We build solar and standby power cabinets for small commercial sites and buy in their storage. We want our own rack-mount lithium iron phosphate battery module to feed the cabinet's inverter.

1. Volume is 3,000 a year. Factory cost is to stay under 950 euros, cells included.
2. The inverter accepts 38 to 60 V DC. It usually draws about 45 A, and up to 90 A for as long as an hour. We need at least 4.5 kWh.
3. The module takes one 4U space (177.8 mm) in a 19 inch rack to IEC 60297. It rests on the rack's support rails, passes between posts 450 mm apart and is locked by M6 screws. There is 620 mm free behind the posts, and 50 mm in front before the door.
4. Mass is 55 kg at most. Either handle alone must hold 1.5 times that weight.
5. The user connects, switches off by hand, reads the charge and numbers the module (up to 16 on site) from the front.
6. Each pole takes two M6 ring lugs: one for the cabinet's cable, one for a 90 A link to one neighbour. Data plugs are 8P8C: one for CAN, two for RS485.
7. A short circuit must be cleared even if the electronics have failed.
8. Use is indoors at 0 to 35 °C. The case is IP20, silent and free of routine upkeep.
9. It must last ten years of daily cycles, although cells swell with age. Gas from a failed cell must leave away from the person in front.
10. Electronics and switchgear must be replaceable with hand tools, without disturbing the cells.
11. The maker is a sheet-metal and electrical assembly shop. It can fund at most seven moulds and hardened dies; simple cutting rules for soft sheet don't count.

**Design reasoning**

**What the inverter's window says about the cells**

A lithium iron phosphate cell works from 2.5 to 3.65 V. Fifteen in series would fall to 37.5 V and seventeen would rise to 62 V, so the pack has sixteen: 40 to 58.4 V, nominally 51.2 V. An hour at 90 A takes 90 Ah. I choose 100 Ah cells, which gives 5.12 kWh, and size every power conductor for at least 100 A.

The other load cases:

- **Heat:** I estimate 14 milliohms in all, so 28 W at 45 A and 113 W at 90 A.
- **Handle:** 1.5 × 55 kg × 9.81 = 809 N. I design for 920 N.
- **Cell thrust:** about 3 kN a row when new. I allow 9 kN for aged cells, an estimate to be tested.
- **Short circuit:** 58.4 V over the same 14 milliohms is roughly 4 kA.

**Fitting sixteen cells into 4U**

A bought prismatic cell is 173.9 × 47.8 × 132.7 mm and weighs 2.2 kg. Upright, its posts end 134.4 mm above the case's underside. The cover's inside is at 165 mm, which leaves 30 mm for busbars, hold-down bars and gas.

| Choice | Taken | Alternative, and why it loses |
|---|---|---|
| Cells | 16 prismatic, 32 post welds | 6 Ah cylinders: 17 × 16 = 272 cells, with welds at both ends of each; too much labour for the cost aim |
| Rows | two of eight, running front to back | one row: 16 × 49.8 = 797 mm, over the 620 mm available |
| Row direction | 399.4 mm stack along the depth | across the width, stack, end plates, case sides and ear screws come to 456 mm, over 450 mm |
| End plates | hollow aluminium, about 1 kg each | flat S355 at 200 MPa needs 14 mm, 5 kg each; the module would reach 58 kg |
| Cooling | case surface and cell mass | a fan makes noise and needs upkeep |

With a 20 mm plate at each end, the block is 439.4 mm long. That leaves 98 mm behind the front panel for the electronics, in a case 545 mm deep.

**Letting cells swell without moving their posts**

A foam pad lies in every gap, with half a pad at each row end, squeezed from 3 to 2 mm. If the foam were only at the ends, 1 mm of growth per cell would move the end cells' centres by 3.5 mm. With a pad in each gap, each cell keeps its place, save that the row spreads as the plates bow, its end cells the most. At 140 kPa, a 171.9 × 126.7 mm pad gives 3 kN.

Two pressure plates hold both rows. With aged cells a plate carries 18 kN over 352 mm: 18,000 × 352 / 8 = 792 N m. On a section modulus of about 5,600 mm³ that is 141 MPa, against a yield of 240 for 6061-T6. The plate bows about 2.6 mm, so the heat spreader stands 3 mm ahead of it.

Two S355 side rails tie the plates together. Six M6 screws hold each plate, at 3 kN a screw.

Aluminium busbars, 2 × 32 mm, carry 1.6 A/mm² at 100 A. A hump in each one is there to flex and spare the posts; the force still left on them, and the hump's fatigue under daily cycles, have to be worked out. Welding avoids 32 bolted joints that could loosen in ten years.

**A way out for gas**

Each cell vent looks through a 22 × 12 mm window in the carrier and in the hold-down bar above it. Gas then runs under the cover to nine 32 × 4 mm slots in the rear wall.

**Cutting a short circuit without electronics**

The plus path runs from the cells through a 160 A fuse and a 125 A breaker to the red terminal. Both break 10 kA and neither needs the controller. The minus path runs through the battery management board (BMS), whose MOSFETs are the everyday switch. The board can also fire the breaker's shunt trip.

I estimate that the BMS, MOSFET banks included, loses 15 W at 100 A. Through a 60 × 52 mm gap pad, 3.5 mm thick as fitted, at 3 W/mK, that costs at most 6 K. A 2.5 mm aluminium spreader leads the heat on into the floor.

**Terminals that stay tight**

Plastic under a bolt creeps. Each outside lug therefore sits on a 12 mm brass bush that stands 0.5 mm proud of its plastic seat. Two bushes share one 3 × 39 mm copper conductor. The bush under the cabinet's cable may carry 180 A, its own 90 and the neighbour's: over its 85 mm² above the copper that is 2.1 A/mm².

Two steel pillars, set with thread lock, hold each block down and carry a 1 mm PC lid in front of its bolts. The lid is 75 mm high, to cover the barrels of the lugs too; at the block's own 35 mm it would leave their ends bare.

**A case that opens around the cells**

The tray, two corner posts, the top rail and the side rails are welded into one frame, open above for stacking. The cover is a U that lifts off. The front panel is separate, so the breaker, the terminals and the two small boards are built up on it at the bench and come away with it.

Handle screws pass through panel and corner post, so the frame takes the pull. The 10 mm rod, loaded over an 80 mm palm, sees 460 N × 40 mm = 18.4 N m, or 187 MPa against 235.

**Spending seven tools**

I use six: moulds for carrier and terminal block, an extrusion die, and dies for busbar, end tab and terminal conductor. Every other metal piece we make is cut by laser, turned or bent from rod.

| Pieces | Material | Process | What it asks |
|---|---|---|---|
| Tray, cover, panel, ears, top rail | DC01, 1 to 2 mm | laser, bend, powder coat | inside radius one thickness; masked threads |
| Corner posts, side rails | S355, 2 mm | laser, bend, weld | 3 mm inside radius |
| Breaker bracket | DC01, 1.5 mm | laser, bend, zinc | holes clear of bends |
| Pressure plates | 6061-T6 | extrude, saw, drill | 2.5 mm walls, screw ports |
| Spreader, hold-down bars | 5052-H32 | laser, bend | slots in the bars, since the plates bow |
| Busbars (42,000 a year), end tabs | aluminium 1350 | progressive die | round corners |
| Row link (3,000 a year) | aluminium 1350 | laser, bend | no die of its own |
| Terminal conductors | copper ETP | progressive die, tin | bushes brazed in first |
| Terminal bushes | brass C360 | turn | 0.05 mm braze room |
| Terminal blocks | PA6-GF30 V0 | insert moulding | draft, cored cheeks |
| Carriers | PC-ABS V0 | injection moulding | 2 mm deck, draft |
| Handles | S235 | bend rod, drill, tap, chrome | straight legs |
| Liners, overlay, terminal lids, pads | PC, foam, silicone | steel-rule die | flat outlines |
| Boards | FR4 | etch, place, reflow | wide copper pours |

Cells, breaker, fuse, display, sockets, switches, screws, pillars, clinch nuts and lug boots are bought.

**Order of assembly**

1. Press in the nuts, weld and coat the frame.
2. Lay in the floor and side liners and screw in the rear plate. Stack the padded cells, clamp the front plate home and screw it.
3. Fit carriers and hold-down bars; weld busbars, row link and end tabs.
4. Fit spreader, BMS and fuse; connect the cells' minus, then the voltage leads.
5. Build up the panel, screw it on with the handles, and join the cables with the breaker open, the cells' plus last.
6. Fit cover, ears and terminal screws; test, then screw on the terminal lids.

**Check against the brief**

1. Cost: not costed. Parts and labour must be priced against the 950 euros before release. Large bought cells, laser-cut sheet and few tools serve it.
2. Voltage and energy: met when new, 40 to 58.4 V within 38 to 60, and 5.12 kWh against 4.5. Not shown for aged cells: 4.5 kWh is 88% of the new energy, and an hour at 90 A takes 90 Ah. The fade over 3,650 cycles must come from the cells' maker, and the buyer must say whether both needs hold to the tenth year; larger cells would follow if so. An hour at 90 A warms 35 kg of cells by about 12 K if no heat leaves (113 × 3,600 / 35,200); to be tested at 35 °C.
3. Rack: met. The case is 166 mm high (limit 177.8), 444.3 mm across the ear screws (450) and 543 mm deep behind the posts (620); the handles reach 43.5 mm in front of the posts (50). Room for data plugs and the bends of their cables behind the door: to be tested.
4. Mass: met, 49.7 kg and about 50 with wiring, against 55, still a two-person lift. Handle rod: met. The post and its welds are to be pull-tested.
5. Front operation: met, with breaker, display, keys and an eight-way address switch.
6. Connections: met, with two M6 seats a pole, one single and one double socket.
7. Short circuit: met by rating for a fault beyond the fuse, at this pack's 4 kA; missed in the cable from the cells to the fuse, with more than three modules on a busbar, in the voltage leads and against an overcharge. The cable from the cells to the fuse is unprotected; its bolts wear insulating boots, and a second sleeve, braided from aramid, guards it against cuts. A short in it would still not be cleared, so this stays open: the fuse must move to the cells' end tab, unless the buyer agrees to a guarded cable, and that answer isn't in yet. A fault fed by many neighbours relies on their own fuses; to be tested. Three give 3 × 4 = 12 kA, too much for fuse and breaker. With more than three modules on a busbar, the module's own fuse must break what all the others feed, and each linked pair or lone module needs such a fuse at the busbar to spare the breaker. What that fuse lets through, plus 4 kA from a linked neighbour, must stay under the breaker's 10 kA; to be checked on the fuse's curves. The module's present fuse breaks 10 kA, while sixteen modules on one busbar would feed 15 × 4 = 60 kA into a fault in one of them. Which fuse breaks that and fits the board has to be worked out. If the controller is dead and a MOSFET bank has shorted, only fuse and breaker remain, and they don't stop an overcharge. A second overvoltage monitor, independent of the controller, must fire the shunt trip. Its circuit, with a supply and a trigger of its own, has to be worked out. The voltage leads have no fuses; their main runs are sleeved and tied to plastic, clear of metal. Each needs a fuse at its busbar, whose rating, breaking capacity and fixing have to be worked out.
8. Silent, no upkeep: met. Charging at 0 °C: not shown; the current that the cells accept there must be had from their maker and set in the controller. IP20 of the case is to be tested. The terminal bays stay open above and below for the cables, at under 60 V. A tool across both poles can still burn, so each block has its lid, cut from PC sheet without a mould. A tool could yet drop in behind the lids, so the handbook asks for sleeved lug barrels. The MOSFETs may reach about 90 °C at 100 A, an estimate to be tested.
9. Ten years: to be tested. Gas path: missed. The case has no gasket, so some gas can leak at its seams, those at the front included. A heat-resistant barrier, sealed round the cables, must part the cells from the front panel. Its material, its fit round the heat spreader and its seals have to be worked out, and the gas path tested with a venting cell.
10. Service: met for panel, boards and breaker, once the module is out of the rack; missed for voltage leads and thermistors. The welded cell block, with its voltage leads and thermistors, is replaced whole. Leads and thermistors must come off alone, by push-on tabs and clips. Their room beside the hold-down bars and their grip on the busbars have to be worked out.
11. Tools: met, six.

The model that follows doesn't have the stronger fuse, the second overvoltage monitor, the fuses of the voltage leads, the barrier in front of the cells, or the push-on tabs and clips. All of them hold up its release, and so does the cable from the cells to the fuse, until the fuse is moved or the buyer agrees to a guarded cable.

design.py (build123d, millimetres) builds the pieces and their assembly, and ends with product, the parts list, where each made piece names the folder of its shop programs. Its other words: bodies: what moves as one, the first standing still; joins: how the copies of a body hold; joints: a tree, each at 0 in the pose drawn; holds_by: the pair that keeps a setting, or hand, or load; order: each copy with the way it comes from, and how far; show: about six seconds of the product at work; stands: false if it is held, hung or bolted down; mounted: what a wall, door or bench holds; yearly: how many are made in a year; spec: the ratings, loads, sizes and flows of such a product; tools: tool points with their payload; harnesses: wires and cables with their ends, holds and runs, cut to length. Part 1 of 2:

FILE: design.py
"""Rack-mount LiFePO4 battery module: 16 cells in series, 51.2 V, 100 Ah."""
from build123d import *


# Case
WIDTH, HEIGHT, DEPTH = 432.5, 166, 545
COVER, SKIN, FRAME, POST, PLATE = 1, 1.2, 1.5, 2, 2  # sheet gauges
STRONG_BEND = 1.5  # least inside radius of S355, in thicknesses
COAT_ROOM = 0.2  # between frame and cover
IN_X, IN_Y, IN_Z = WIDTH / 2 - COVER - COAT_ROOM, DEPTH - COVER, HEIGHT - COVER
MID_Z = (SKIN + IN_Z - FRAME) / 2
SEAM, LIP, FLANGE, POST_LIP, POST_DEPTH = 0.25, 16, 22, 35, 42  # flanges of the frame
POST_X = IN_X - POST_LIP
EDGE_X, INNER_X, EDGE_Z = 207, 69, 74.5
POST_SCREWS = [(s * EDGE_X, MID_Z + k * EDGE_Z) for s in (-1, 1) for k in (-1, 0, 1)]
LIP_SCREWS = [(s * INNER_X, MID_Z - EDGE_Z) for s in (-1, 1)]
RAIL_SCREWS = [(s * INNER_X, MID_Z + EDGE_Z) for s in (-1, 1)]
PANEL_SCREWS = POST_SCREWS + LIP_SCREWS + RAIL_SCREWS
TOP_SCREWS = [(k * 181, 12) for k in (-1, 0, 1)]
SIDE_SCREWS = [(DEPTH / 2 + k * 148.5, 10) for k in (-1.5, -0.5, 0.5, 1.5)]
REAR_SCREWS = [(x, 155) for x, _ in TOP_SCREWS]
GAS_SLOT, GAS_SLOTS = (32, 4), [(k * 40, 139.5) for k in range(-4, 5)]  # vent gas leaves by the rear wall
SUNK_HOLE, SUNK_HEAD = 4.1, 5.5
CLEAR = {3: 3.4, 4: 4.5, 5: 5.5, 6: 6.6}
CLINCH = {3: (4.2, 6.3, 1.5), 4: (5.4, 7.9, 2), 6: (8.7, 11, 4)}  # shank, body, height
WASHER, SPRING_WASHER, TOOTHED_WASHER = 1.6, 1.5, 0.8  # as tightened

# Ears to IEC 60297, 4U: open slots for M6 screws 465.1 apart
RACK_WIDTH, EAR_DEPTH, SLOT_X, SLOT_W, SLOT_Z = 482.6, 36, 230, 6.6, (37.7, 139.3)
EAR_SCREWS = [(26, MID_Z + k * 55) for k in (-1, 0, 1)]

# Front panel
HANDLE_X, HANDLE_Z, HANDLE_SPAN, HANDLE_OUT, HANDLE_D, HANDLE_R, HANDLE_TAP = 190, 83, 120, 36.5, 10, 12, 13
HANDLE_SCREWS = [(s * HANDLE_X, HANDLE_Z + k * HANDLE_SPAN / 2) for s in (-1, 1) for k in (-1, 1)]
OVERLAY, OVERLAY_Z, FILM = (120, 70), 115, 0.5
WINDOW, WINDOW_AT, LCD, PANE = (64, 36), (-8, 117), (70, 42, 6.5), 1
KEYS, KEY_HOLE, KEY_STEM, KEY_TRAVEL = [(40.5, 138 - k * 11.5) for k in range(4)], 6, 3.5, 0.25
NOTCH, NOTCH_AT = (10, 2.5), (53, 81.75)
BUTTON_AT, BUTTON_D, BUTTON_THREAD, BUTTON_LENGTH, BUTTON_TRAVEL = (54, 70), 16, 12, 11, 0.5
BUTTON_OUT, BUTTON_EDGE = 1.8, 1
BUTTON_FLANGE, DUST_SEAL = (14, 0.5), 1
ROW_Z = 36
GREEN_LEDS = [(-133 + k * 5, ROW_Z) for k in range(4)] + [(-103, ROW_Z)]
RED_LED, RESET_AT = (-110.5, ROW_Z), (-70.5, ROW_Z)
DIP, DIP_AT, DIP_PITCH, DIP_TRAVEL = (22.3, 10.6), (-87.5, ROW_Z), 2.54, 2.6
JACK, JACK_Z, JACK_X, TWIN_X = (16, 17), 39.3, -58.5, -30.3  # 8P8C sockets to IEC 60603-7
PROUD, PLAY = 0.5, 0.6
EARTH_AT = (143.5, 30.5)  # takes the installer's M4 earth screw, on a land masked from the paint
BOND_PANEL, BOND_FLOOR = (124, 23), (196, 58)  # studs on masked lands, for the lead that earths the frame

# Terminal blocks, for ring lugs on M6 bolts
BLOCK, BLOCK_X, BLOCK_Z, BLOCK_BASE, DRAFT = (72, 35, 28.5), 129.5, 114.5, 3.5, 0.75  # the walls have draft
BAY_X, CHEEK_WALL, CHEEK_GAP, CHEEK_NOTCH, DIVIDER, BOLT_X, FIXING_X = 20.5, 3, 11.5, 4, (2.8, 27), 10.75, 30
SEAT, SEAT_TOP, GUSSET, GUSSET_X = (15, 16), 11.5, (1.8, 31, 23), 5.5  # a gusset's thickness, and its length at foot and top
BUSH_D, BUSH_TOP = 12, 12  # it stands proud of the seat, so that no plastic is in the clamp
COPPER, CONDUCTOR_W, PAD_EDGE, TAIL_Y, TAIL_END, TAIL_BOLT, TAIL_R = 3, 39, 9, -12, 48, 38, 8
BUSH_H, SPIGOT, BRAZE_GAP = BUSH_TOP - COPPER / 2, 9, 0.05
SLEEVE, SLEEVE_Y = (CONDUCTOR_W + 4, PAD_EDGE - TAIL_Y + COPPER / 2 + 4, 6), (PAD_EDGE + TAIL_Y - COPPER / 2) / 2  # through the panel
BLOCK_SCREWS = [(s * BLOCK_X + k * FIXING_X, BLOCK_Z) for s in (-1, 1) for k in (-1, 1)]
PILLAR = (7, BLOCK[2] - BLOCK_BASE, 8, 8)  # across flats, height, stud, depth of thread
LID = (BLOCK[0], 75, 1)  # high enough to cover the barrels of the lugs

# Breaker, lying on its side on an IEC 60715 rail
BREAKER_AT, NOSE, NOSE_OUT, STEP = (85.5, 54.5), 45, 17, (18, 26.5)
TOGGLE_AT, TOGGLE, TOGGLE_SWING = (-14.5, 11, 16), (5, 2, 10), 90
BREAKER_LENGTH, SHOULDER_Y, RAIL_Y, MOUTH_Y, MOUTH_UP, MOUTH_DEEP = 81, 14, 58, 40, 9, 14
TRIP_MOUTH, TRIP_UP = (7, 10, 4), (STEP[0] - NOSE) / 2  # terminals of the shunt trip, which is the lower module
DIN_RAIL, DIN_SCREWS = (35, 27, 7.5, 1), (-12.5, 12.5)
BRACKET_W, BRACKET_IN, BRACKET_STUD = 40, 46, 32.5
BRACKET_STUDS = [(BREAKER_AT[0], BREAKER_AT[1] + s * BRACKET_STUD) for s in (-1, 1)]

# Cell block: two rows of eight
CELL_W, CELL_T, CAN_H, POST_H, POST_X_CELL, COLLAR, CELLS = 173.9, 47.8, 129.7, 3, 61.5, 22, 8
LINER, SIDE_PLAY = 1, 0.75
# A pad in each gap and half a pad at each end: the cells keep their places as they swell, and whatever their tolerance.
FOAM, FOAM_FITTED = 3, 2  # flame-retardant and microcellular, 140 kPa as fitted, for 3 kN on each row
PITCH = CELL_T + FOAM_FITTED
STACK = CELLS * PITCH + 2 * FILM
STACK_FRONT = 120
STACK_Y = STACK_FRONT + STACK / 2
ROW_X, CRADLE_X = (CELL_W + LINER) / 2, CELL_W + 1.5 * LINER + SIDE_PLAY
CELL_AT = [(k - (CELLS - 1) / 2) * PITCH for k in range(CELLS)]
GAP_AT = [(k - CELLS / 2) * PITCH for k in range(CELLS + 1)]
CELL_Z = SKIN + FILM
CAN_TOP = CELL_Z + CAN_H
POST_TOP = CAN_TOP + POST_H
SHEET_H, BARRIER_H = CAN_H - 1, 161
SHEET_Z = CELL_Z + SHEET_H / 2

# Cradle, carriers and bars
CARRIER_WALL, RIB, RIB_H, VENT = 2, 1.4, 5, (22, 12)
DECK_Z = CAN_TOP + CARRIER_WALL
COLLAR_PLAY, WIRE_X, TIE_BRIDGE, TIE_WINDOW = 1.5, 30, (3, 10), (5, 6, 5.5)
SPONGE, SPONGE_FITTED = 3, 2  # soft, about 10 kPa as fitted
BAR_W, BAR_H, BAR_SCREW_X, BAR_SLOT, BAR_Z = 40, 15, 8.5, 7, DECK_Z + SPONGE_FITTED
BAR_SCREWS = [s * ROW_X + k * BAR_SCREW_X for s in (-1, 1) for k in (-1, 1)]
PRESS_PLATE, PRESS_WALL, BEAD, SCREW_PORT, PORT_CORE, PORT_TAP = 20, 2.5, 10, 11, 5, 18
SIDE_RAIL_H, TIE_Y, TIE_Z = 122, (STACK + PRESS_PLATE) / 2, (30, 65, 100)
RAIL_WINDOW, RAIL_WEB = (160, 78, 25), 14
BEAD_Y = STACK / 2 + PRESS_PLATE - BEAD / 2
BUS_T, BUS_W, BUS_PAD, BUS_R, HUMP, CREST, WELD_HOLE = 2, 32, 15, 3, 4, 10, 4
TAB_X, TAB_RISER, TAB_BOLT, TAB_NUT = ROW_X - POST_X_CELL, 13, 25, (20, 12, 5)
TAB_Y, TAB_Z = STACK_Y + CELL_AT[0] - TAB_BOLT, DECK_Z + RIB_H + TAB_NUT[2] + BUS_T
GUARD, GUARD_H = 2.2, 26

# Boards
SPREADER, SPREADER_X, SPREADER_H, SPREADER_EAR, SPREADER_FOOT = 2.5, 160, 126, 20, 30
BOW_ROOM, BMS_STANDOFF = 3, 6
SPREADER_Y, EAR_X = STACK_FRONT - PRESS_PLATE - BOW_ROOM, SPREADER_X - SPREADER_EAR / 2
FLOOR_STUDS = [(k * 80, SPREADER_Y - 23) for k in (-1.5, -0.5, 0.5, 1.5)]
BMS, BMS_Z, BMS_Y = (300, 110, 2), 70, SPREADER_Y - BMS_STANDOFF
FUSE_BODY, FUSE_TAGS, FUSE_HOLES, FUSE_AT = (17.7, 26), (12.7, 56, 0.8), 42, (138, -21)  # BS 88-4, size LET
POWER_Y, TERMINAL = -26, (13, 13, 12)
TERMINALS = {"B-": (-128, POWER_Y), "P-": (2, POWER_Y), "B+": (117, -15),
             "fuse": (FUSE_AT[0], FUSE_AT[1] + FUSE_HOLES / 2), "P+": (FUSE_AT[0], FUSE_AT[1] - FUSE_HOLES / 2)}
BANKS_X, FET_X, PAD_SCREWS = -56, 15, (-12, 12)
THERMAL_PAD = (60, 52, 4)  # soft insulating gap filler, 3 W/mK
BMS_SCREWS = [(x, y) for x in (-144, 0) for y in (-49, 49)] + [(144, 49), (120, 0), (120, -49)] + [(BANKS_X, POWER_Y + y) for y in PAD_SCREWS]
BMS_MOUNTS = [(s * 98, 36) for s in (-1, 1)]
BMS_HOLES = BMS_SCREWS + BMS_MOUNTS
PCB = 1.6
PORT_BOARD, PORT_AT, PORT_Y = (142, 56), (-69, 46), 16
PEG_X, PEG_UP = 5.715, 3.35
SOCKETS_X = [JACK_X, TWIN_X - JACK[0] / 2, TWIN_X + JACK[0] / 2]
PORT_STANDOFFS = [(-131, 43.5), (-70, 54.5), (-7, 43.5)]
DISPLAY_BOARD, DISPLAY_AT, DISPLAY_Y = (116, 60), (0, 117), 8
DISPLAY_STANDOFFS = [(DISPLAY_AT[0] + x, DISPLAY_AT[1] + z) for x in (-53, 53) for z in (-25, 25)]
CABLE_D, CABLE_POST, FLOOR_MOUNT, BRACKET_MOUNT = 9, (7, 20, 5), (176, 74), (-11.5, 42)  # a post's diameter, height and stud
PLUG_X, PLUG_Y = 26, 47
PORT_PLUG, BUTTON_PLUG, DISPLAY_PLUG = (-88, 66), (-10, 66), (36, 93)
PORT_NETS = ["+5V", "GND", "SCL", "SDA", "RESET", "CAN_TX", "CAN_RX", "TX", "RX", "DE", "WAKE"]
DISPLAY_NETS = ["+3V3", "GND", "CS", "SCK", "A0", "MOSI", "LCD_RST", "LIGHT", "KEY4", "KEY3", "KEY2", "KEY1"]

UP = (Align.CENTER, Align.CENTER, Align.MIN)
DOWN = (Align.CENTER, Align.CENTER, Align.MAX)
SIDES = (-1, 1)


def section(plane, points, t, radius=None):
    """Sheet of thickness t along a centre line, bent at an inside radius of t unless one is given."""
    points, radius = [Vector(p) for p in points], radius or t
    across = [Vector(0, 0, 1).cross(b - a).normalized() for a, b in zip(points, points[1:])]
    mitres = [(a + b) * (t / 2 / (1 + a.dot(b))) for a, b in zip(across[:1] + across, across + across[-1:])]
    with BuildSketch(plane) as sketch:
        with BuildLine():
            Polyline([p + m for p, m in zip(points, mitres)] + [p - m for p, m in zip(points, mitres)][::-1], close=True)
        make_face()
        for p, m, a, b in zip(points[1:], mitres[1:], across, across[1:]):
            inward = m if a.cross(b).Z > 0 else -m
            fillet(sketch.vertices().sort_by_distance(p + inward)[0], radius)
            fillet(sketch.vertices().sort_by_distance(p - inward)[0], radius + t)
    return sketch.sketch


def front(x, z, y=0):
    """A place whose z axis looks out of the front."""
    return Location((x, y, z), (90, 0, 0))


def back(x, z, y):
    return Location((x, y, z), (-90, 0, 0))


def side(s, y, z, x):
    """A place at x on side s, looking outward."""
    return Location((s * x, y, z), (0, s * 90, 0))


def down(x, y, z):
    return Location((x, y, z), (180, 0, 0))


# ---------------------------------------------------------------- Case

COVER_SCREWS = [Pos(x, y, HEIGHT) for x, y in TOP_SCREWS] + [back(x, z, DEPTH) for x, z in REAR_SCREWS] + [side(s, y, z, WIDTH / 2) for s in SIDES for y, z in SIDE_SCREWS]


def make_tray():
    x, floor, rear = IN_X - SKIN / 2, SKIN / 2, IN_Y - SKIN / 2
    flat_x, lip_y = IN_X - 2 * SKIN, PLATE + SKIN / 2
    with BuildPart() as tray:
        extrude(section(Plane.XZ.offset(-POST_DEPTH - 1), [(-x, FLANGE), (-x, floor), (x, floor), (x, FLANGE)], SKIN), IN_Y - POST_DEPTH - 5, dir=(0, 1, 0))
        extrude(section(Plane.YZ, [(PLATE + 2 * SKIN, floor), (rear, floor), (rear, FLANGE)], SKIN), flat_x, both=True)
        extrude(section(Plane.YZ, [(lip_y, LIP), (lip_y, floor), (FLANGE, floor)], SKIN), POST_X - 2, both=True)
        with Locations((0, rear, 2 * SKIN + 2)):  # rear wall
            Box(2 * (IN_X - SEAM), SKIN, IN_Z - 2 * SKIN - 4, align=UP)
        with Locations([front(x, z, PLATE) for x, z in LIP_SCREWS], [back(x, z, IN_Y) for x, z in REAR_SCREWS], [side(s, y, z, IN_X) for s in SIDES for y, z in SIDE_SCREWS]):
            Hole(CLINCH[3][0] / 2, SKIN)
        with Locations([(x, y, SKIN) for x, y in (*FLOOR_STUDS, BOND_FLOOR)]):
            Hole(4 / 2, SKIN)
        with Locations((*FLOOR_MOUNT, SKIN)):
            Hole(CLINCH[3][0] / 2, SKIN)
        with BuildSketch(Plane.XZ.offset(-IN_Y)):
            with Locations(GAS_SLOTS):
                SlotOverall(*GAS_SLOT)
        extrude(amount=SKIN, mode=Mode.SUBTRACT)
    return tray.part


def make_corner_post():
    """Its origin is the middle of the front outside edge."""
    t, half, r = POST, MID_Z - SKIN, STRONG_BEND * POST
    tab_y = r + t + 3
    with BuildPart() as post:
        extrude(section(Plane.XY, [(-POST_LIP, t / 2), (-t / 2, t / 2), (-t / 2, POST_DEPTH - PLATE)], t, r), half - 0.5, both=True)
        with Locations([(0, tab_y - t, s * half) for s in SIDES]):  # relief beside each tab
            Box(2 * t, POST_DEPTH, 2 * (r + t), align=(Align.CENTER, Align.MIN, Align.CENTER), mode=Mode.SUBTRACT)
        extrude(section(Plane.XZ.offset(-tab_y), [(-LIP - 2, t / 2 - half), (-t / 2, t / 2 - half), (-t / 2, half - t / 2), (-LIP - 2, half - t / 2)], t, r), POST_DEPTH - PLATE - tab_y, dir=(0, 1, 0))
        with BuildSketch(Plane.XZ):  # the handle is screwed through panel and post, so that the frame takes its pull
            with Locations([(HANDLE_X - IN_X, s * HANDLE_SPAN / 2) for s in SIDES]):
                SlotOverall(7.5, 6, rotation=90)
        extrude(amount=-t, mode=Mode.SUBTRACT)
        with Locations([front(x - IN_X, z - MID_Z) for x, z in POST_SCREWS if x > 0]):
            Hole(CLINCH[3][0] / 2, t)
        with Locations([side(1, y - PLATE, z - MID_Z, 0) for y, z in EAR_SCREWS]):
            Hole(CLINCH[4][0] / 2, t)
    return post.part


def make_top_rail():
    """Its origin is the middle of the front top edge."""
    t = FRAME
    with BuildPart() as rail:
        extrude(section(Plane.YZ, [(t / 2, -LIP), (t / 2, -t / 2), (FLANGE + 4, -t / 2)], t), POST_X - 2, both=True)
        with Locations((0, 2 * t, 0)):
            Box(2 * (IN_X - 2 * t), FLANGE + 4 - 2 * t, t, align=(Align.CENTER, Align.MIN, Align.MAX))
        with Locations([front(x, z - IN_Z) for x, z in RAIL_SCREWS], [(x, y - PLATE, 0) for x, y in TOP_SCREWS]):
            Hole(CLINCH[3][0] / 2, t)
    return rail.part


def make_cover():
    x, top, rear = (WIDTH - COVER) / 2, HEIGHT - COVER / 2, DEPTH - COVER / 2
    with BuildPart() as cover:
        extrude(section(Plane.XZ, [(-x, 0), (-x, top), (x, top), (x, 0)], COVER), DEPTH - 2 * COVER, dir=(0, 1, 0))
        extrude(section(Plane.YZ, [(DEPTH - FLANGE, top), (rear, top), (rear, HEIGHT - FLANGE)], COVER), IN_X - 3 * COVER, both=True)  # rear lip
        with Locations(COVER_SCREWS):
            CounterSinkHole(SUNK_HOLE / 2, SUNK_HEAD / 2, COVER, 90)
        with Locations([side(s, y, z, WIDTH / 2) for s in SIDES for y, z in EAR_SCREWS]):
            Hole(CLEAR[5] / 2, COVER)
    return cover.part


def make_right_ear():
    """Its origin is the lower front corner of the case."""
    t, wide = PLATE, (RACK_WIDTH - WIDTH) / 2
    with BuildPart() as ear:
        extrude(section(Plane.XY, [(wide, t / 2), (t / 2, t / 2), (t / 2, EAR_DEPTH)], t), HEIGHT, dir=(0, 0, 1))
        fillet(ear.edges().filter_by(Axis.Y).group_by(Axis.X)[-1] + ear.edges().filter_by(Axis.X).group_by(Axis.Y)[-1], 2)
        with BuildSketch(Plane.XZ):
            with Locations([(SLOT_X - WIDTH / 2 + wide / 2, z) for z in SLOT_Z]):
                SlotCenterToCenter(wide, SLOT_W)
        extrude(amount=-t, mode=Mode.SUBTRACT)
        with Locations([side(1, y, z, t) for y, z in EAR_SCREWS]):
            Hole(CLEAR[4] / 2, t)
    return ear.part


def make_left_ear():
    with BuildPart() as ear:
        add(make_right_ear())
        mirror(about=Plane.YZ, mode=Mode.REPLACE)
    return ear.part


def make_front_panel():
    """Drawn as seen from the front, with its face at z = 0."""
    openings = [(WINDOW_AT, LCD[:2]), (DIP_AT, DIP), ((JACK_X, JACK_Z), JACK), ((TWIN_X, JACK_Z), (2 * JACK[0], JACK[1])), (BREAKER_AT, (NOSE, NOSE))]
    with BuildPart() as panel:
        with BuildSketch():
            RectangleRounded(WIDTH - 2 * (COVER + SEAM), IN_Z - SEAM, 2, align=(Align.CENTER, Align.MIN))
            for at, (w, h) in openings:
                with Locations(at):
                    RectangleRounded(w + PLAY, h + PLAY, 0.5, mode=Mode.SUBTRACT)
            with Locations([(s * BLOCK_X, BLOCK_Z + SLEEVE_Y) for s in SIDES]):  # behind the terminal blocks
                RectangleRounded(SLEEVE[0] + 1, SLEEVE[1] + 1, 1, mode=Mode.SUBTRACT)
            with Locations(NOTCH_AT):
                Rectangle(*NOTCH, mode=Mode.SUBTRACT)
        extrude(amount=-PLATE)
        with Locations(PANEL_SCREWS):
            CounterSinkHole(CLEAR[3] / 2, SUNK_HEAD / 2, PLATE, 90)
        for d, places in [(CLEAR[5], HANDLE_SCREWS), (KEY_HOLE, KEYS), (BUTTON_THREAD + 0.2, [BUTTON_AT]), (3.5, GREEN_LEDS + [RED_LED, RESET_AT]),
                          (CLINCH[4][0], BLOCK_SCREWS + [EARTH_AT]), (CLINCH[3][0], PORT_STANDOFFS + DISPLAY_STANDOFFS), (4, BRACKET_STUDS + [BOND_PANEL])]:
            with Locations(places):
                Hole(d / 2, PLATE)
    return panel.part


def make_handle():
    y = HANDLE_SPAN / 2
    with BuildPart() as handle:
        with BuildLine(Plane.YZ):
            FilletPolyline((-y, 0), (-y, HANDLE_OUT), (y, HANDLE_OUT), (y, 0), radius=HANDLE_R)
        with BuildSketch():
            with Locations((0, -y)):
                Circle(HANDLE_D / 2)
        sweep()
        with Locations([down(0, s * y, 0) for s in SIDES]):
            Hole(5 / 2, HANDLE_TAP)
            Hole(4.2 / 2, HANDLE_TAP + 3)
    return handle.part


def make_overlay():
    with BuildPart() as overlay:
        with BuildSketch():
            RectangleRounded(*OVERLAY, 1.5)
            with Locations((0, -OVERLAY_Z)):
                with Locations(WINDOW_AT):
                    RectangleRounded(*WINDOW, 2, mode=Mode.SUBTRACT)
                with Locations(KEYS):
                    Circle(KEY_HOLE / 2 + 0.25, mode=Mode.SUBTRACT)
                with Locations(NOTCH_AT):
                    Rectangle(NOTCH[0], NOTCH[1] + 1, mode=Mode.SUBTRACT)
        extrude(amount=FILM)
    return overlay.part


def make_window_pane():
    """It lies in the panel's opening, bonded to the back of the overlay, and shields the LCD."""
    return flat(*LCD[:2], PANE)


def make_dust_seal():
    """Behind the panel it closes the slot, and the holes round the key stems. Drawn in the panel's coordinates."""
    (x, top), foot = KEYS[0], NOTCH_AT[1] - NOTCH[1] / 2 - 2
    with BuildPart() as seal:
        with BuildSketch() as outline:
            with Locations((x - KEY_HOLE, foot)):
                Rectangle(2 * KEY_HOLE, top + KEY_HOLE - foot, align=Align.MIN)
                Rectangle(NOTCH_AT[0] + NOTCH[0] - x + KEY_HOLE, NOTCH[1] + 6, align=Align.MIN)
            fillet(outline.vertices(), 1)
            with Locations(KEYS):
                Circle((KEY_STEM + 0.1) / 2, mode=Mode.SUBTRACT)
        extrude(amount=-DUST_SEAL)
    return seal.part


def make_terminal_conductor():
    """An angle of copper that carries both bushes, and whose tail reaches into the case."""
    with BuildPart() as conductor:
        extrude(section(Plane.YZ, [(PAD_EDGE, 0), (TAIL_Y, 0), (TAIL_Y, -TAIL_END)], COPPER), CONDUCTOR_W / 2, both=True)
        fillet(conductor.edges().filter_by(Axis.Y).group_by(Axis.Z)[0], TAIL_R)
        with Locations([(s * BOLT_X, 0, COPPER / 2) for s in SIDES]):
            Hole(SPIGOT / 2, COPPER)
        with Locations(back(0, -TAIL_BOLT, TAIL_Y + COPPER / 2)):
            Hole(CLINCH[6][0] / 2, COPPER)
    return conductor.part


def make_terminal_bush():
    """The lug lies on its face. Its origin is the shoulder that stands on the conductor."""
    return rounds((BUSH_D, 0, BUSH_H), (SPIGOT - BRAZE_GAP, -COPPER, 0), bore=(6, -COPPER, BUSH_H))


def terminal_insert():
    """The conductor with its bushes brazed in, as it stands in the mould."""
    with BuildPart() as insert:
        add(make_terminal_conductor())
        with Locations([(s * BOLT_X, 0, -COPPER / 2) for s in SIDES]):
            Cylinder(BUSH_D / 2, BUSH_H + COPPER, align=UP)
    return insert.part


def make_terminal_block():
    length, width, height = BLOCK
    finger = (length / 2 - BAY_X, (width - CHEEK_GAP) / 2)
    fingers = [(s * (length - finger[0]) / 2, k * (width - finger[1]) / 2) for s in SIDES for k in SIDES]
    with BuildPart() as gusset:
        for z, size in ((0, GUSSET[:2]), (SEAT_TOP, (GUSSET[0] - 0.3, GUSSET[2]))):
            with BuildSketch(Plane.XY.offset(z)):
                Rectangle(*size)
        loft(ruled=True)
    with BuildPart() as block:
        for size, places, top in [((length, width), [(0, 0)], BLOCK_BASE), (finger, fingers, height),
                                  ((CHEEK_WALL, width), [(s * (BAY_X + CHEEK_WALL / 2), 0) for s in SIDES], height),
                                  ((DIVIDER[0], width), [(0, 0)], DIVIDER[1] - 2), ((DIVIDER[0], width - 3), [(0, 0)], DIVIDER[1]),
                                  (SEAT, [(s * BOLT_X, 0) for s in SIDES], SEAT_TOP), (SLEEVE[:2], [(0, SLEEVE_Y)], -SLEEVE[2])]:
            with BuildSketch():
                with Locations(places):
                    Rectangle(*size)
            extrude(amount=top, taper=DRAFT)
        with Locations([(s * BOLT_X + k * GUSSET_X, 0) for s in SIDES for k in SIDES]):
            add(gusset.part)
        for size, places, foot, top in [((finger[0] - 5, finger[1] - 5), fingers, 0, height - 2.5),  # cored from behind
                                        ((CONDUCTOR_W - 2, SLEEVE[1] - 7), [(0, SLEEVE_Y)], -SLEEVE[2], -COPPER / 2)]:
            with BuildSketch(Plane.XY.offset(foot)):
                with Locations(places):
                    Rectangle(*size)
            extrude(amount=top - foot, taper=DRAFT, mode=Mode.SUBTRACT)
        with BuildSketch(Plane.XY.offset(DIVIDER[1] - 2)):  # the cheeks' inner corners are notched like the divider's
            with GridLocations(2 * BAY_X, width, 2, 2):
                Rectangle(CHEEK_NOTCH, CHEEK_NOTCH)
        extrude(amount=CHEEK_NOTCH, taper=-DRAFT, mode=Mode.SUBTRACT)
        with Locations([(s * FIXING_X, 0, BLOCK_BASE) for s in SIDES]):
            Hole(CLEAR[4] / 2, BLOCK_BASE)
        add(terminal_insert(), mode=Mode.SUBTRACT)
    return block.part


def make_terminal_lid():
    """It keeps tools off the terminal bolts. The bays stay open above and below for the cables."""
    return flat(*LID, [(s * FIXING_X, 0) for s in SIDES], CLEAR[4])


def make_breaker_bracket():
    """A hat that carries the breaker's rail behind the panel."""
    t = FRAME
    y, deep, foot = (BRACKET_IN + t) / 2, RAIL_Y + DIN_RAIL[2] - PLATE, BRACKET_STUD + 5.5
    with BuildPart() as bracket:
        extrude(section(Plane.YZ, [(-foot, -t / 2), (-y, -t / 2), (-y, -deep - t / 2), (y, -deep - t / 2), (y, -t / 2), (foot, -t / 2)], t), BRACKET_W / 2, both=True)
        with Locations([(0, s * BRACKET_STUD, 0) for s in SIDES]):
            Hole(CLEAR[4] / 2, t)
        with Locations([(0, y, -deep) for y in DIN_SCREWS]):
            Hole(CLINCH[4][0] / 2, t)
        with Locations(back(BRACKET_MOUNT[0], PLATE - BRACKET_MOUNT[1], y + t / 2)):
            Hole(CLINCH[3][0] / 2, t)
    return bracket.part


# ---------------------------------------------------------------- Cell block

def make_side_rail():
    """A side of the cradle, and a tie between the two pressure plates."""
    t = POST
    with BuildPart() as rail:
        extrude(section(Plane.XZ, [(t / 2, SIDE_RAIL_H), (t / 2, t / 2), (FLANGE, t / 2)], t, STRONG_BEND * t), STACK / 2 + PRESS_PLATE, both=True)
        with BuildSketch(Plane.YZ):
            with Locations((0, SIDE_RAIL_H / 2)):
                with GridLocations(RAIL_WINDOW[0] + RAIL_WEB, 0, 2, 1):  # wide ends take the pull of the screws to both chords
                    RectangleRounded(*RAIL_WINDOW)
        extrude(amount=t, mode=Mode.SUBTRACT)
        with Locations([side(1, s * TIE_Y, z, t) for s in SIDES for z in TIE_Z]):
            Hole(CLEAR[6] / 2, t)
    return rail.part


def plate_profile():
    """A hollow beam with three screw ports, and a bead on top that takes the screws of the bars. The cells push on its side at 0."""
    inside, high = PRESS_PLATE - 2 * PRESS_WALL, FILM + SHEET_H
    with BuildSketch(Plane.YZ) as profile:
        with Locations((-PRESS_PLATE, 0)):
            Rectangle(BEAD, BAR_Z - SKIN, align=Align.MIN)
        with Locations((-PRESS_PLATE / 2, high / 2)):
            Rectangle(PRESS_PLATE, high)
            Rectangle(inside, high - 2 * PRESS_WALL, mode=Mode.SUBTRACT)
        with Locations([(-PRESS_PLATE / 2, z) for z in TIE_Z]):
            Rectangle(inside, PRESS_WALL)
            Circle(SCREW_PORT / 2)
            Circle(PORT_CORE / 2, mode=Mode.SUBTRACT)
    return profile.sketch


def make_pressure_plate():
    """One at each end of the rows, sized for the 9 kN a row of aged cells."""
    with BuildPart() as plate:
        extrude(plate_profile(), CRADLE_X, both=True)
        with Locations([side(s, -PRESS_PLATE / 2, z, CRADLE_X) for s in SIDES for z in TIE_Z]):
            Hole(6 / 2, PORT_TAP)
        with Locations([(x, BEAD / 2 - PRESS_PLATE, BAR_Z - SKIN) for x in (*BAR_SCREWS, -EAR_X, EAR_X)]):
            Hole(4 / 2, BEAD)
    return plate.part


def make_hold_down_bar():
    t, x = FRAME, (BAR_W - FRAME) / 2
    with BuildPart() as bar:
        extrude(section(Plane.XZ, [(-x, BAR_H), (-x, t / 2), (x, t / 2), (x, BAR_H)], t), BEAD_Y + BAR_SLOT, both=True)
        with BuildSketch():
            with GridLocations(0, PITCH, 1, CELLS):
                SlotOverall(*VENT)
            with GridLocations(2 * BAR_SCREW_X, 2 * BEAD_Y, 2, 2):  # slots, so that the plates may bow
                SlotOverall(BAR_SLOT, CLEAR[4], rotation=90)
        extrude(amount=t, mode=Mode.SUBTRACT)
    return bar.part


def make_bar_pad():
    """It takes up the tolerance of the cells' height."""
    with BuildPart() as pad:
        with BuildSketch():
            RectangleRounded(BAR_W - 4 * FRAME, CELLS * PITCH, 2)
            with GridLocations(0, PITCH, 1, CELLS):
                SlotOverall(*VENT, mode=Mode.SUBTRACT)
        extrude(amount=SPONGE)
    return pad.part


def tie_windows():
    """The room under the carrier's tie bridges."""
    with BuildPart() as windows:
        with BuildSketch():
            with GridLocations(2 * WIRE_X, PITCH, 2, CELLS + 1):
                Rectangle(*TIE_WINDOW[:2])
        extrude(amount=TIE_WINDOW[2], taper=3)
    return windows.part


def make_carrier():
    """It rides on a row of cells; its ribs part the busbars. The outer line of posts is at +x. Turned round, it serves the other row,
    so each end has a seat for an end tab: a pocket for the nut, between guards that stand above the bolt."""
    bay, pocket = BUS_W + 8, (TAB_NUT[0] + 0.3, TAB_NUT[1] + 0.3)
    seat, seats = (pocket[0] + 2 * CARRIER_WALL, pocket[1] + 2 * CARRIER_WALL), [(-POST_X_CELL, s * (STACK_Y - TAB_Y)) for s in SIDES]
    beside = lambda reach: [(x + s * reach, y) for x, y in seats for s in SIDES]
    walls = [((RIB, CELLS * PITCH), [(POST_X_CELL + bay / 2, 0)] + [(s * (BAR_W / 2 + 1.2), 0) for s in SIDES], RIB_H),
             ((RIB, 6 * PITCH + RIB), [(-POST_X_CELL - bay / 2, 0)], RIB_H),
             ((bay, RIB), [(POST_X_CELL, y) for y in GAP_AT[2:-1:2]] + [(-POST_X_CELL, y) for y in GAP_AT[1::2]], RIB_H),
             (TIE_BRIDGE, [(s * WIRE_X, y) for s in SIDES for y in GAP_AT], RIB_H),
             (seat, seats, RIB_H + TAB_NUT[2] - 0.5), ((GUARD, seat[1]), beside(BUS_W / 2 + 2.5), GUARD_H)]
    deck = Plane.XY.offset(CARRIER_WALL)
    with BuildPart() as carrier:
        with BuildSketch():
            RectangleRounded(CELL_W - 1, 2 * (STACK_Y - TAB_Y) + seat[1] + 1.5, 3)
            with GridLocations(0, PITCH, 1, CELLS):
                SlotOverall(*VENT, mode=Mode.SUBTRACT)
            with GridLocations(2 * POST_X_CELL, PITCH, 2, CELLS):
                Circle(COLLAR / 2 + COLLAR_PLAY, mode=Mode.SUBTRACT)
        extrude(amount=CARRIER_WALL)
        for size, places, high in walls:
            with BuildSketch(deck):
                with Locations(places):
                    Rectangle(*size)
            extrude(amount=high, taper=DRAFT)
        flanks = carrier.faces().filter_by(GeomType.PLANE).filter_by(lambda face: 0.01 < face.normal_at().Z < 0.1)
        fillet(flanks.edges().group_by(Axis.Z)[0], 0.5)
        with BuildSketch(deck):
            with Locations(seats):
                Rectangle(*pocket)
        extrude(amount=RIB_H + TAB_NUT[2], taper=-DRAFT, mode=Mode.SUBTRACT)
        with BuildSketch(deck):  # ledges under the nut
            with Locations(beside(6)):
                Rectangle(RIB, pocket[1] + 1)
        extrude(amount=RIB_H, taper=DRAFT)
        add(tie_windows(), mode=Mode.SUBTRACT)
    return carrier.part


def make_busbar(span=PITCH):
    """The hump lets the cells move without loading their posts."""
    low, high, end = BUS_T / 2, BUS_T / 2 + HUMP, span / 2 + BUS_PAD
    half = [(CREST / 2, high), (CREST / 2 + HUMP, low), (end, low)]
    with BuildPart() as busbar:
        extrude(section(Plane.YZ, [(-y, z) for y, z in reversed(half)] + half, BUS_T), BUS_W / 2, both=True)
        fillet(busbar.edges().filter_by(Axis.Z), BUS_R)
        with Locations([(0, s * span / 2, BUS_T) for s in SIDES]):
            Hole(WELD_HOLE / 2, BUS_T)
    return busbar.part


def make_row_link():
    return make_busbar(2 * TAB_X)


def make_end_tab():
    """From the first post of a row up onto its seat on the carrier, where the cable is bolted."""
    top = TAB_Z - POST_TOP
    with BuildPart() as tab:
        extrude(section(Plane.YZ, [(BUS_PAD, BUS_T / 2), (-TAB_RISER, BUS_T / 2), (-TAB_RISER, top - BUS_T / 2), (-TAB_BOLT - 10, top - BUS_T / 2)], BUS_T), BUS_W / 2, both=True)
        ends = tab.edges().filter_by(Axis.Z).group_by(Axis.Y)
        fillet(ends[0] + ends[-1], BUS_R)
        with Locations((0, 0, BUS_T)):
            Hole(WELD_HOLE / 2, BUS_T)
        with Locations((0, -TAB_BOLT, top)):
            Hole(CLEAR[6] / 2, BUS_T)
    return tab.part


def flat(length, width, thickness, holes=(), hole_d=3.2):
    with BuildPart() as sheet:
        with BuildSketch():
            RectangleRounded(length, width, 2)
            if holes:
                with Locations(holes):
                    Circle(hole_d / 2, mode=Mode.SUBTRACT)
        extrude(amount=thickness)
    return sheet.part


def make_separator():
    """Between a pressure plate and both rows."""
    return flat(2 * CRADLE_X - 1, SHEET_H, FILM)


def make_foam_pad(thickness=FOAM):
    return flat(CELL_W - 2, SHEET_H - 2, thickness)


def make_end_pad():
    return make_foam_pad(FOAM / 2)


def make_side_liner():
    return flat(SHEET_H, CELLS * PITCH - 2, LINER)


def make_middle_liner():
    """It rises as a barrier between the two rows' busbars and between the poles, and leaves room only for the row link."""
    end, nose, step, chin = CELLS * PITCH / 2 - 1, -STACK / 2 - PRESS_PLATE, GAP_AT[-2], BAR_Z + 1.5 - CELL_Z
    with BuildPart() as liner:
        with BuildSketch() as outline:
            Polygon((-end, 0), (end, 0), (end, SHEET_H), (step, SHEET_H), (step, BARRIER_H), (nose, BARRIER_H), (nose, chin), (-end, chin), align=None)
            fillet(outline.vertices(), 2)
        extrude(amount=LINER)
    return liner.part


def make_floor_liner():
    return flat(2 * CRADLE_X - 1, STACK - 2, FILM)


def make_top_insulator():
    return flat(2 * CRADLE_X, STACK + 3 * FLANGE, FILM)


# ---------------------------------------------------------------- Electronics

def make_bms_board():
    return flat(*BMS, BMS_HOLES)


def make_port_board():
    pegs = [(x + s * PEG_X, JACK_Z + PEG_UP) for x in SOCKETS_X for s in SIDES]
    return flat(*PORT_BOARD, PCB, [(x - PORT_AT[0], z - PORT_AT[1]) for x, z in PORT_STANDOFFS + pegs])


def make_display_board():
    return flat(*DISPLAY_BOARD, PCB, [(x - DISPLAY_AT[0], z - DISPLAY_AT[1]) for x, z in DISPLAY_STANDOFFS])


def make_heat_spreader():
    """It carries the BMS clear of the pressure plate, and leads the MOSFETs' heat into the floor. Two ears steady it at the plate's ends."""
    t = SPREADER
    top = BAR_Z - SKIN + t / 2
    with BuildPart() as spreader:
        extrude(section(Plane.YZ, [(-SPREADER_FOOT, t / 2), (-t / 2, t / 2), (-t / 2, SPREADER_H)], t), SPREADER_X, both=True)
        for s in SIDES:
            extrude(section(Plane.YZ.offset(s * EAR_X), [(-t / 2, SPREADER_H), (-t / 2, top), (BOW_ROOM + BEAD + 1, top)], t), SPREADER_EAR / 2, both=True)
        with Locations([(x, y - SPREADER_Y, t) for x, y in FLOOR_STUDS], [(s * EAR_X, BOW_ROOM + BEAD / 2, top + t / 2) for s in SIDES]):
            Hole(CLEAR[5] / 2, t)
        with Locations([back(x, BMS_Z - SKIN + y, 0) for x, y in BMS_HOLES]):
            Hole(CLINCH[3][0] / 2, t)
    return spreader.part


def make_thermal_pad():
    return flat(*THERMAL_PAD, [(0, y) for y in PAD_SCREWS], 6)


# ---------------------------------------------------------------- Bought units

def make_cell():
    """The plus post, at +x, has the larger collar."""
    with BuildPart() as cell:
        with BuildSketch():
            RectangleRounded(CELL_W, CELL_T, 3)
        extrude(amount=CAN_H)
        for s, collar in ((1, COLLAR), (-1, COLLAR - 1)):
            with Locations((s * POST_X_CELL, 0, CAN_H)):
                Cylinder(collar / 2, POST_H - 1, align=UP)
                Cylinder(16 / 2, POST_H, align=UP)
        with BuildSketch(Plane.XY.offset(CAN_H)):
            SlotOverall(VENT[0] - 2, VENT[1] - 2)
        extrude(amount=-0.8, mode=Mode.SUBTRACT)
    return cell.part


def make_breaker():
    """Its origin is the middle of the nose, in the face of the panel."""
    tall = TOGGLE[2]
    with BuildPart() as breaker:
        with Locations((0, 0, -SHOULDER_Y)):
            Box(NOSE, NOSE, SHOULDER_Y + NOSE_OUT, align=UP)
            Box(BREAKER_LENGTH, NOSE, RAIL_Y - SHOULDER_Y + 5, align=DOWN)
        with Locations((0, (STEP[0] - NOSE) / 2, 0)):
            Box(NOSE, *STEP, align=UP)
        chamfer(breaker.faces().sort_by(Axis.Z)[-1].edges(), 0.5)
        with Locations((0, 0, -RAIL_Y)):  # DIN foot for a 35 mm rail
            Box(DIN_RAIL[0] + 0.2, NOSE, DIN_RAIL[3] + 0.2, align=DOWN, mode=Mode.SUBTRACT)
            Box(DIN_RAIL[0] - 2.2, NOSE, 5, align=DOWN, mode=Mode.SUBTRACT)
        with Locations([(s * BREAKER_LENGTH / 2, MOUTH_UP, -MOUTH_Y) for s in SIDES]):  # cage terminals
            Box(2 * MOUTH_DEEP, 12, 12, mode=Mode.SUBTRACT)
        with Locations([(s * (BREAKER_LENGTH / 2 - 9), MOUTH_UP, -SHOULDER_Y) for s in SIDES]):
            Hole(8 / 2, 8)
        with Locations(((TRIP_MOUTH[0] - BREAKER_LENGTH) / 2, TRIP_UP, -MOUTH_Y)):
            Box(*TRIP_MOUTH, mode=Mode.SUBTRACT)
        with Locations(Location(TOGGLE_AT, (90, 0, 0))):  # the toggle's bearings, and its well, whose rims stop it
            Cylinder(2.5, tall + 7)
            Cylinder(2.6, tall + 0.2, mode=Mode.SUBTRACT)
            Cylinder(1.05, tall + 4.2, mode=Mode.SUBTRACT)
        with Locations((-7, -0.5, NOSE_OUT)):  # flag window
            Box(2, 5, 3, mode=Mode.SUBTRACT)
        with Locations((-12, STEP[0] - NOSE / 2, NOSE_OUT + 4)):  # eye for a seal
            Box(4, 6, 4, mode=Mode.SUBTRACT)
    return breaker.part


def make_breaker_toggle():
    reach, thick, tall = TOGGLE
    with BuildPart() as toggle:
        with BuildSketch(Plane.XZ):
            Circle(2.5)
            Rectangle(thick, reach, rotation=TOGGLE_SWING / 2, align=(Align.CENTER, Align.MIN))
        extrude(amount=tall / 2, both=True)
        Cylinder(1, tall + 4, rotation=(90, 0, 0))
    return toggle.part


def make_din_rail():
    """IEC 60715 hat rail 35 x 7.5."""
    lips, trough, deep, t = DIN_RAIL
    with BuildPart() as rail:
        Box(lips, NOSE - 2, t, align=DOWN)
        Box(trough, NOSE - 2, deep, align=DOWN)
        Box(trough - 2 * t, NOSE, deep - t, align=DOWN, mode=Mode.SUBTRACT)
        with BuildSketch():
            with Locations([(0, y) for y in DIN_SCREWS]):
                SlotOverall(15, 5.3, rotation=90)
        extrude(amount=-deep, mode=Mode.SUBTRACT)
    return rail.part


def rounds(*steps, bore=None):
    """A turned part from (diameter, from z, to z), less a bore given in the same way."""
    with BuildPart() as part:
        for (d, z0, z1), mode in [(step, Mode.ADD) for step in steps] + [(bore, Mode.SUBTRACT)] * bool(bore):
            with Locations((0, 0, z0)):
                Cylinder(d / 2, z1 - z0, align=UP, mode=mode)
    return part.part


def make_power_button():
    """Its flange lies under the cap."""
    return rounds((BUTTON_FLANGE[0], 0, BUTTON_FLANGE[1]), (BUTTON_THREAD, -BUTTON_LENGTH, 0), bore=(6.1, -5, BUTTON_FLANGE[1]))


def make_button_cap():
    """One plain disc with a soft edge. Pressed, it stops on the flange, just clear of the panel."""
    rim, floor = BUTTON_TRAVEL + 0.1, BUTTON_TRAVEL + BUTTON_FLANGE[1]
    with BuildPart() as cap:
        add(rounds((BUTTON_D, rim, BUTTON_OUT), bore=(BUTTON_FLANGE[0] + 0.3, rim, floor)))
        fillet(cap.edges().sort_by(Axis.Z)[-1], BUTTON_EDGE)
        add(rounds((6, -3, floor)))
    return cap.part


def make_key():
    with BuildPart() as key:
        Box(6, 6, 3.5, align=UP)
        with Locations((0, 0, 3.5)):
            Hole(3.6 / 2, 1.5)
    return key.part


def make_key_stem():
    return rounds((KEY_STEM, 2 + KEY_TRAVEL, 9.5))


def make_led():
    with BuildPart() as led:
        add(rounds((4.5, 0, PORT_Y - 5), (3, 0, PORT_Y + 0.2)))
        fillet(led.edges().sort_by(Axis.Z)[-1], 1.4)
    return led.part


def make_dip_switch():
    with BuildPart() as dip:
        Box(*DIP, PORT_Y + PROUD, align=UP)
        with Locations((0, 0, PORT_Y + PROUD)):
            with GridLocations(DIP_PITCH, 0, 8, 1):
                Box(1.5, 2 * DIP_TRAVEL + 0.4, 2, align=DOWN, mode=Mode.SUBTRACT)
    return dip.part


def make_dip_slider():
    with BuildPart() as slider:
        Box(1.4, DIP_TRAVEL + 0.4, 2.4, align=UP)
    return slider.part


def make_jack(ports=1):
    """Shielded 8P8C socket to IEC 60603-7, entered from the top, latch up."""
    with BuildPart() as jack:
        Box(ports * JACK[0], JACK[1], PORT_Y + PROUD, align=UP)
        with BuildSketch(Plane.XY.offset(PORT_Y + PROUD)):
            with GridLocations(JACK[0], 0, ports, 1):
                with Locations((0, -5.5)):
                    for size in ((11.9, 8.6), (6.3, 10.6), (4.1, 12.2)):
                        Rectangle(*size, align=(Align.CENTER, Align.MIN))
        extrude(amount=-14, mode=Mode.SUBTRACT)
        with Locations((0, -4.2, PORT_Y - 6)):  # spring contacts
            with GridLocations(JACK[0], 0, ports, 1), GridLocations(1.02, 0, 8, 1):
                Box(0.45, 0.3, 10, rotation=(20, 0, 0))
    return jack.part


def make_power_terminal():
    with BuildPart() as terminal:
        Box(*TERMINAL, align=UP)
        with Locations((0, 0, TERMINAL[2])):
            Hole(6 / 2, TERMINAL[2])
    return terminal.part


def make_fuse():
    """Bolted tags to BS 88-4."""
    with BuildPart() as fuse:
        add(flat(*FUSE_TAGS, [(0, s * FUSE_HOLES / 2) for s in SIDES], CLEAR[6]))
        with Locations((0, 0, FUSE_TAGS[2] / 2)):
            Cylinder(FUSE_BODY[0] / 2, FUSE_BODY[1], rotation=(90, 0, 0))
    return fuse.part


def make_thermistor():
    with BuildPart() as bead:
        Box(8, 3, 2.5, align=UP)
    return bead.part


def cross_recess(screw, top, size):
    with BuildPart() as part:
        add(screw)
        with Locations((0, 0, top)):
            for turn in (0, 90):
                Box(size, size / 5, size / 3, rotation=(0, 0, turn), align=DOWN, mode=Mode.SUBTRACT)
    return part.part


def make_sunk_screw(length=8):
    with BuildPart() as screw:
        Cone(3 / 2, SUNK_HEAD / 2, (SUNK_HEAD - 3) / 2, align=DOWN)
        Cylinder(3 / 2, length, align=DOWN)
    return cross_recess(screw.part, 0, 3)


def make_pan_screw(d, length):
    head, high = {3: (5.6, 2.4), 4: (8, 3.1)}[d]
    with BuildPart() as screw:
        add(rounds((head, 0, high), (d, -length, 0)))
        fillet(screw.edges().sort_by(Axis.Z)[-1], high / 2)
    return cross_recess(screw.part, high, d)


def make_cap_screw(d, length):
    with BuildPart() as screw:
        add(rounds((1.5 * d + 1, 0, d), (d, -length, 0)))
        with BuildSketch(Plane.XY.offset(d)):
            RegularPolygon((d - 1) / 2, 6, major_radius=False)
        extrude(amount=-d / 2, mode=Mode.SUBTRACT)
    return screw.part


def make_nut(d, flats, high):
    with BuildPart() as nut:
        with BuildSketch():
            RegularPolygon(flats / 2, 6, major_radius=False)
            Circle(d / 2, mode=Mode.SUBTRACT)
        extrude(amount=high)
    return nut.part


def make_hexagon_bolt(flats=10, length=14):
    with BuildPart() as bolt:
        add(make_nut(6, flats, 4))
        add(rounds((6, -length, 4)))
    return bolt.part


def make_terminal_bolt():
    """A small cold-formed hexagon with round corners and crown, and a cross recess."""
    with BuildPart() as crown:
        add(rounds((8.8, -14, 4)))
        fillet(crown.edges().sort_by(Axis.Z)[-1], 1.2)
    with BuildPart() as bolt:
        add(make_hexagon_bolt(8))
        add(crown.part, mode=Mode.INTERSECT)
        for plane in (Plane.XZ, Plane.YZ):
            with BuildSketch(plane):
                Polygon((-2.8, 4), (-0.8, 1.2), (0.8, 1.2), (2.8, 4), align=None)
            extrude(amount=0.55, both=True, mode=Mode.SUBTRACT)
    return bolt.part


def make_lug_boot():
    """It grips the bolt's head and covers washers and palm."""
    under = WASHER + SPRING_WASHER
    with BuildPart() as boot:
        add(rounds((15, 0.3, under + 5.2), bore=(12.6, 0, under + 0.2)))
        with BuildSketch():
            RegularPolygon(9.8 / 2, 6, major_radius=False)
        extrude(amount=under + 4, mode=Mode.SUBTRACT)
        Box(15, 9, under, align=(Align.MIN, Align.CENTER, Align.MIN), mode=Mode.SUBTRACT)
        fillet(boot.edges().sort_by(Axis.Z)[-1], 1.5)
    return boot.part


def make_cable_post():
    """The cable lies across its top, and the tie goes through either window."""
    d, high, stud = CABLE_POST
    with BuildPart() as post:
        add(rounds((d, 0, high), (3, -stud, 0)))
        with Locations((0, 0, high - 2.5)):
            Box(9, 9, 5)
            for turn in (0, 90):
                Box(5, 9, 2, rotation=(0, 0, turn), mode=Mode.SUBTRACT)
    return post.part


def make_block_pillar():
    """It holds a terminal block down and carries its lid."""
    flats, high, stud, deep = PILLAR
    with BuildPart() as pillar:
        with BuildSketch():
            RegularPolygon(flats / 2, 6, major_radius=False)
        extrude(amount=high)
        add(rounds((4, -stud, 0)))
        with Locations((0, 0, high)):
            Hole(4 / 2, deep)
    return pillar.part


def make_clinch_nut(d):
    shank, body, high = CLINCH[d]
    return rounds((body, 0, high), (shank, -0.9, 0), bore=(d, -0.9, high))


# ---------------------------------------------------------------- Places

BLOCKS = [front(s * BLOCK_X, BLOCK_Z) for s in SIDES]
BMS_FACE = BMS_Y - BMS[2]
BREAKER_PLACE = front(*BREAKER_AT)
TAIL_TOP = BLOCK_Z + TAIL_Y + COPPER / 2
# The face under each M6 bolt: four outside, then the tails, the BMS and the end tabs, each turned so that its lug leaves along x.
# The bolts are long enough for a 2 mm lug, but the washers are drawn down on the face
OUTER_SEATS = [block * Pos(s * BOLT_X, 0, BUSH_TOP) for block in BLOCKS for s in SIDES]
LUG_SEATS = [Pos(s * BLOCK_X, TAIL_BOLT, TAIL_TOP) * Rot(0, 0, 90 + s * 90) for s in SIDES]
LUG_SEATS += [front(x, BMS_Z + y, BMS_FACE - TERMINAL[2] - FUSE_TAGS[2] * (x == FUSE_AT[0])) * Rot(0, 0, turn) for (x, y), turn in zip(TERMINALS.values(), (65, 90, 110, -90, 0))]
LUG_SEATS += [Pos(s * TAB_X, TAB_Y, TAB_Z) * Rot(0, 0, s * 16 - 90) for s in SIDES]
BOLT_SEATS = OUTER_SEATS + LUG_SEATS
# The foot of each power cable's post, turned so that the cable runs along x: two on the BMS, then on floor, breaker bracket and display board.
POST_STANDOFFS = [Pos(*FLOOR_MOUNT, 0), Pos(BREAKER_AT[0] + BRACKET_MOUNT[0], BRACKET_MOUNT[1], BREAKER_AT[1] + BRACKET_IN / 2)]
CABLE_POSTS = [front(x, BMS_Z + y, BMS_FACE) for x, y in BMS_MOUNTS] + [place * Pos(0, 0, BMS_STANDOFF) for place in POST_STANDOFFS] + [back(*DISPLAY_STANDOFFS[0], DISPLAY_Y + PCB)]
CABLE_POSTS = [place * Rot(0, 0, turn) for place, turn in zip(CABLE_POSTS, (65, 115, 175, -10, 205))]
# The face under each toothed washer. Those on the ears bite through the paint; the cover is earthed by its screws, in masked countersinks.
EAR_SEATS = [side(s, y, z, WIDTH / 2 + PLATE) for s in SIDES for y, z in EAR_SCREWS]

FOOT_SEATS = [Pos(x, y, SKIN + SPREADER) for x, y in FLOOR_STUDS]
BOND_SEATS = [back(*BOND_PANEL, PLATE), Pos(*BOND_FLOOR, SKIN)]
# The inner faces of the front and the rear pressure plate
ENDS = [Location((0, STACK_Y + s * STACK / 2, 0), (0, 0, 90 + s * 90)) for s in SIDES]
# Each busbar by its row, its line of posts (1 is the outer) and the gap that it bridges, from the minus end on.
BRIDGES = [(s, 1 if k % 2 else -1, k) for s in SIDES for k in range(1, CELLS)[::-s]]
# One sensing harness for each line of posts, by row and line: the cells whose posts it taps, and those of its thermistors.
# The plugs have 6, 7, 8 and 4 ways, so that none fits another's header.
SENSE = {(-1, 1): ([1, 3, 5, 7], [6]), (-1, -1): ([0, 2, 4, 6, 7], [0]), (1, -1): ([0, 2, 4, 6], [0, 3]), (1, 1): ([1, 3, 5, 7], [])}
PROBES = [(*key, k) for key, (_, probes) in SENSE.items() for k in probes]
PROBE_X, PROBE_Y = POST_X_CELL - 11, 9


def line_x(row, line, reach=POST_X_CELL):
    return row * (ROW_X + line * reach)


def sense_nets(row, line):
    """The pins of a sensing plug: its taps, counted in cells from the minus end, then its thermistors."""
    steps = [k + (k == CELLS - 1 and line < 0) for k in SENSE[row, line][0]]
    probes = [net for k in SENSE[row, line][1] for net in (f"T{PROBES.index((row, line, k)) + 1}", "GND")]
    return [f"V{k if row < 0 else 2 * CELLS - k}" for k in steps] + probes


if __name__ == "__main__":
    post, side_rail, bar, carrier, busbar, tab = make_corner_post(), make_side_rail(), make_hold_down_bar(), make_carrier(), make_busbar(), make_end_tab()
    cell, separator, foam, liner, handle = make_cell(), make_separator(), make_foam_pad(), make_side_liner(), make_handle()
    plate, end_pad, bar_pad, tab_nut = make_pressure_plate(), make_end_pad(), make_bar_pad(), flat(*TAB_NUT, [(0, 0)], 6)
    block, conductor, terminal, thermistor = make_terminal_block(), make_terminal_conductor(), make_power_terminal(), make_thermistor()
    bush, terminal_bolt, boot, cable_post = make_terminal_bush(), make_terminal_bolt(), make_lug_boot(), make_cable_post()
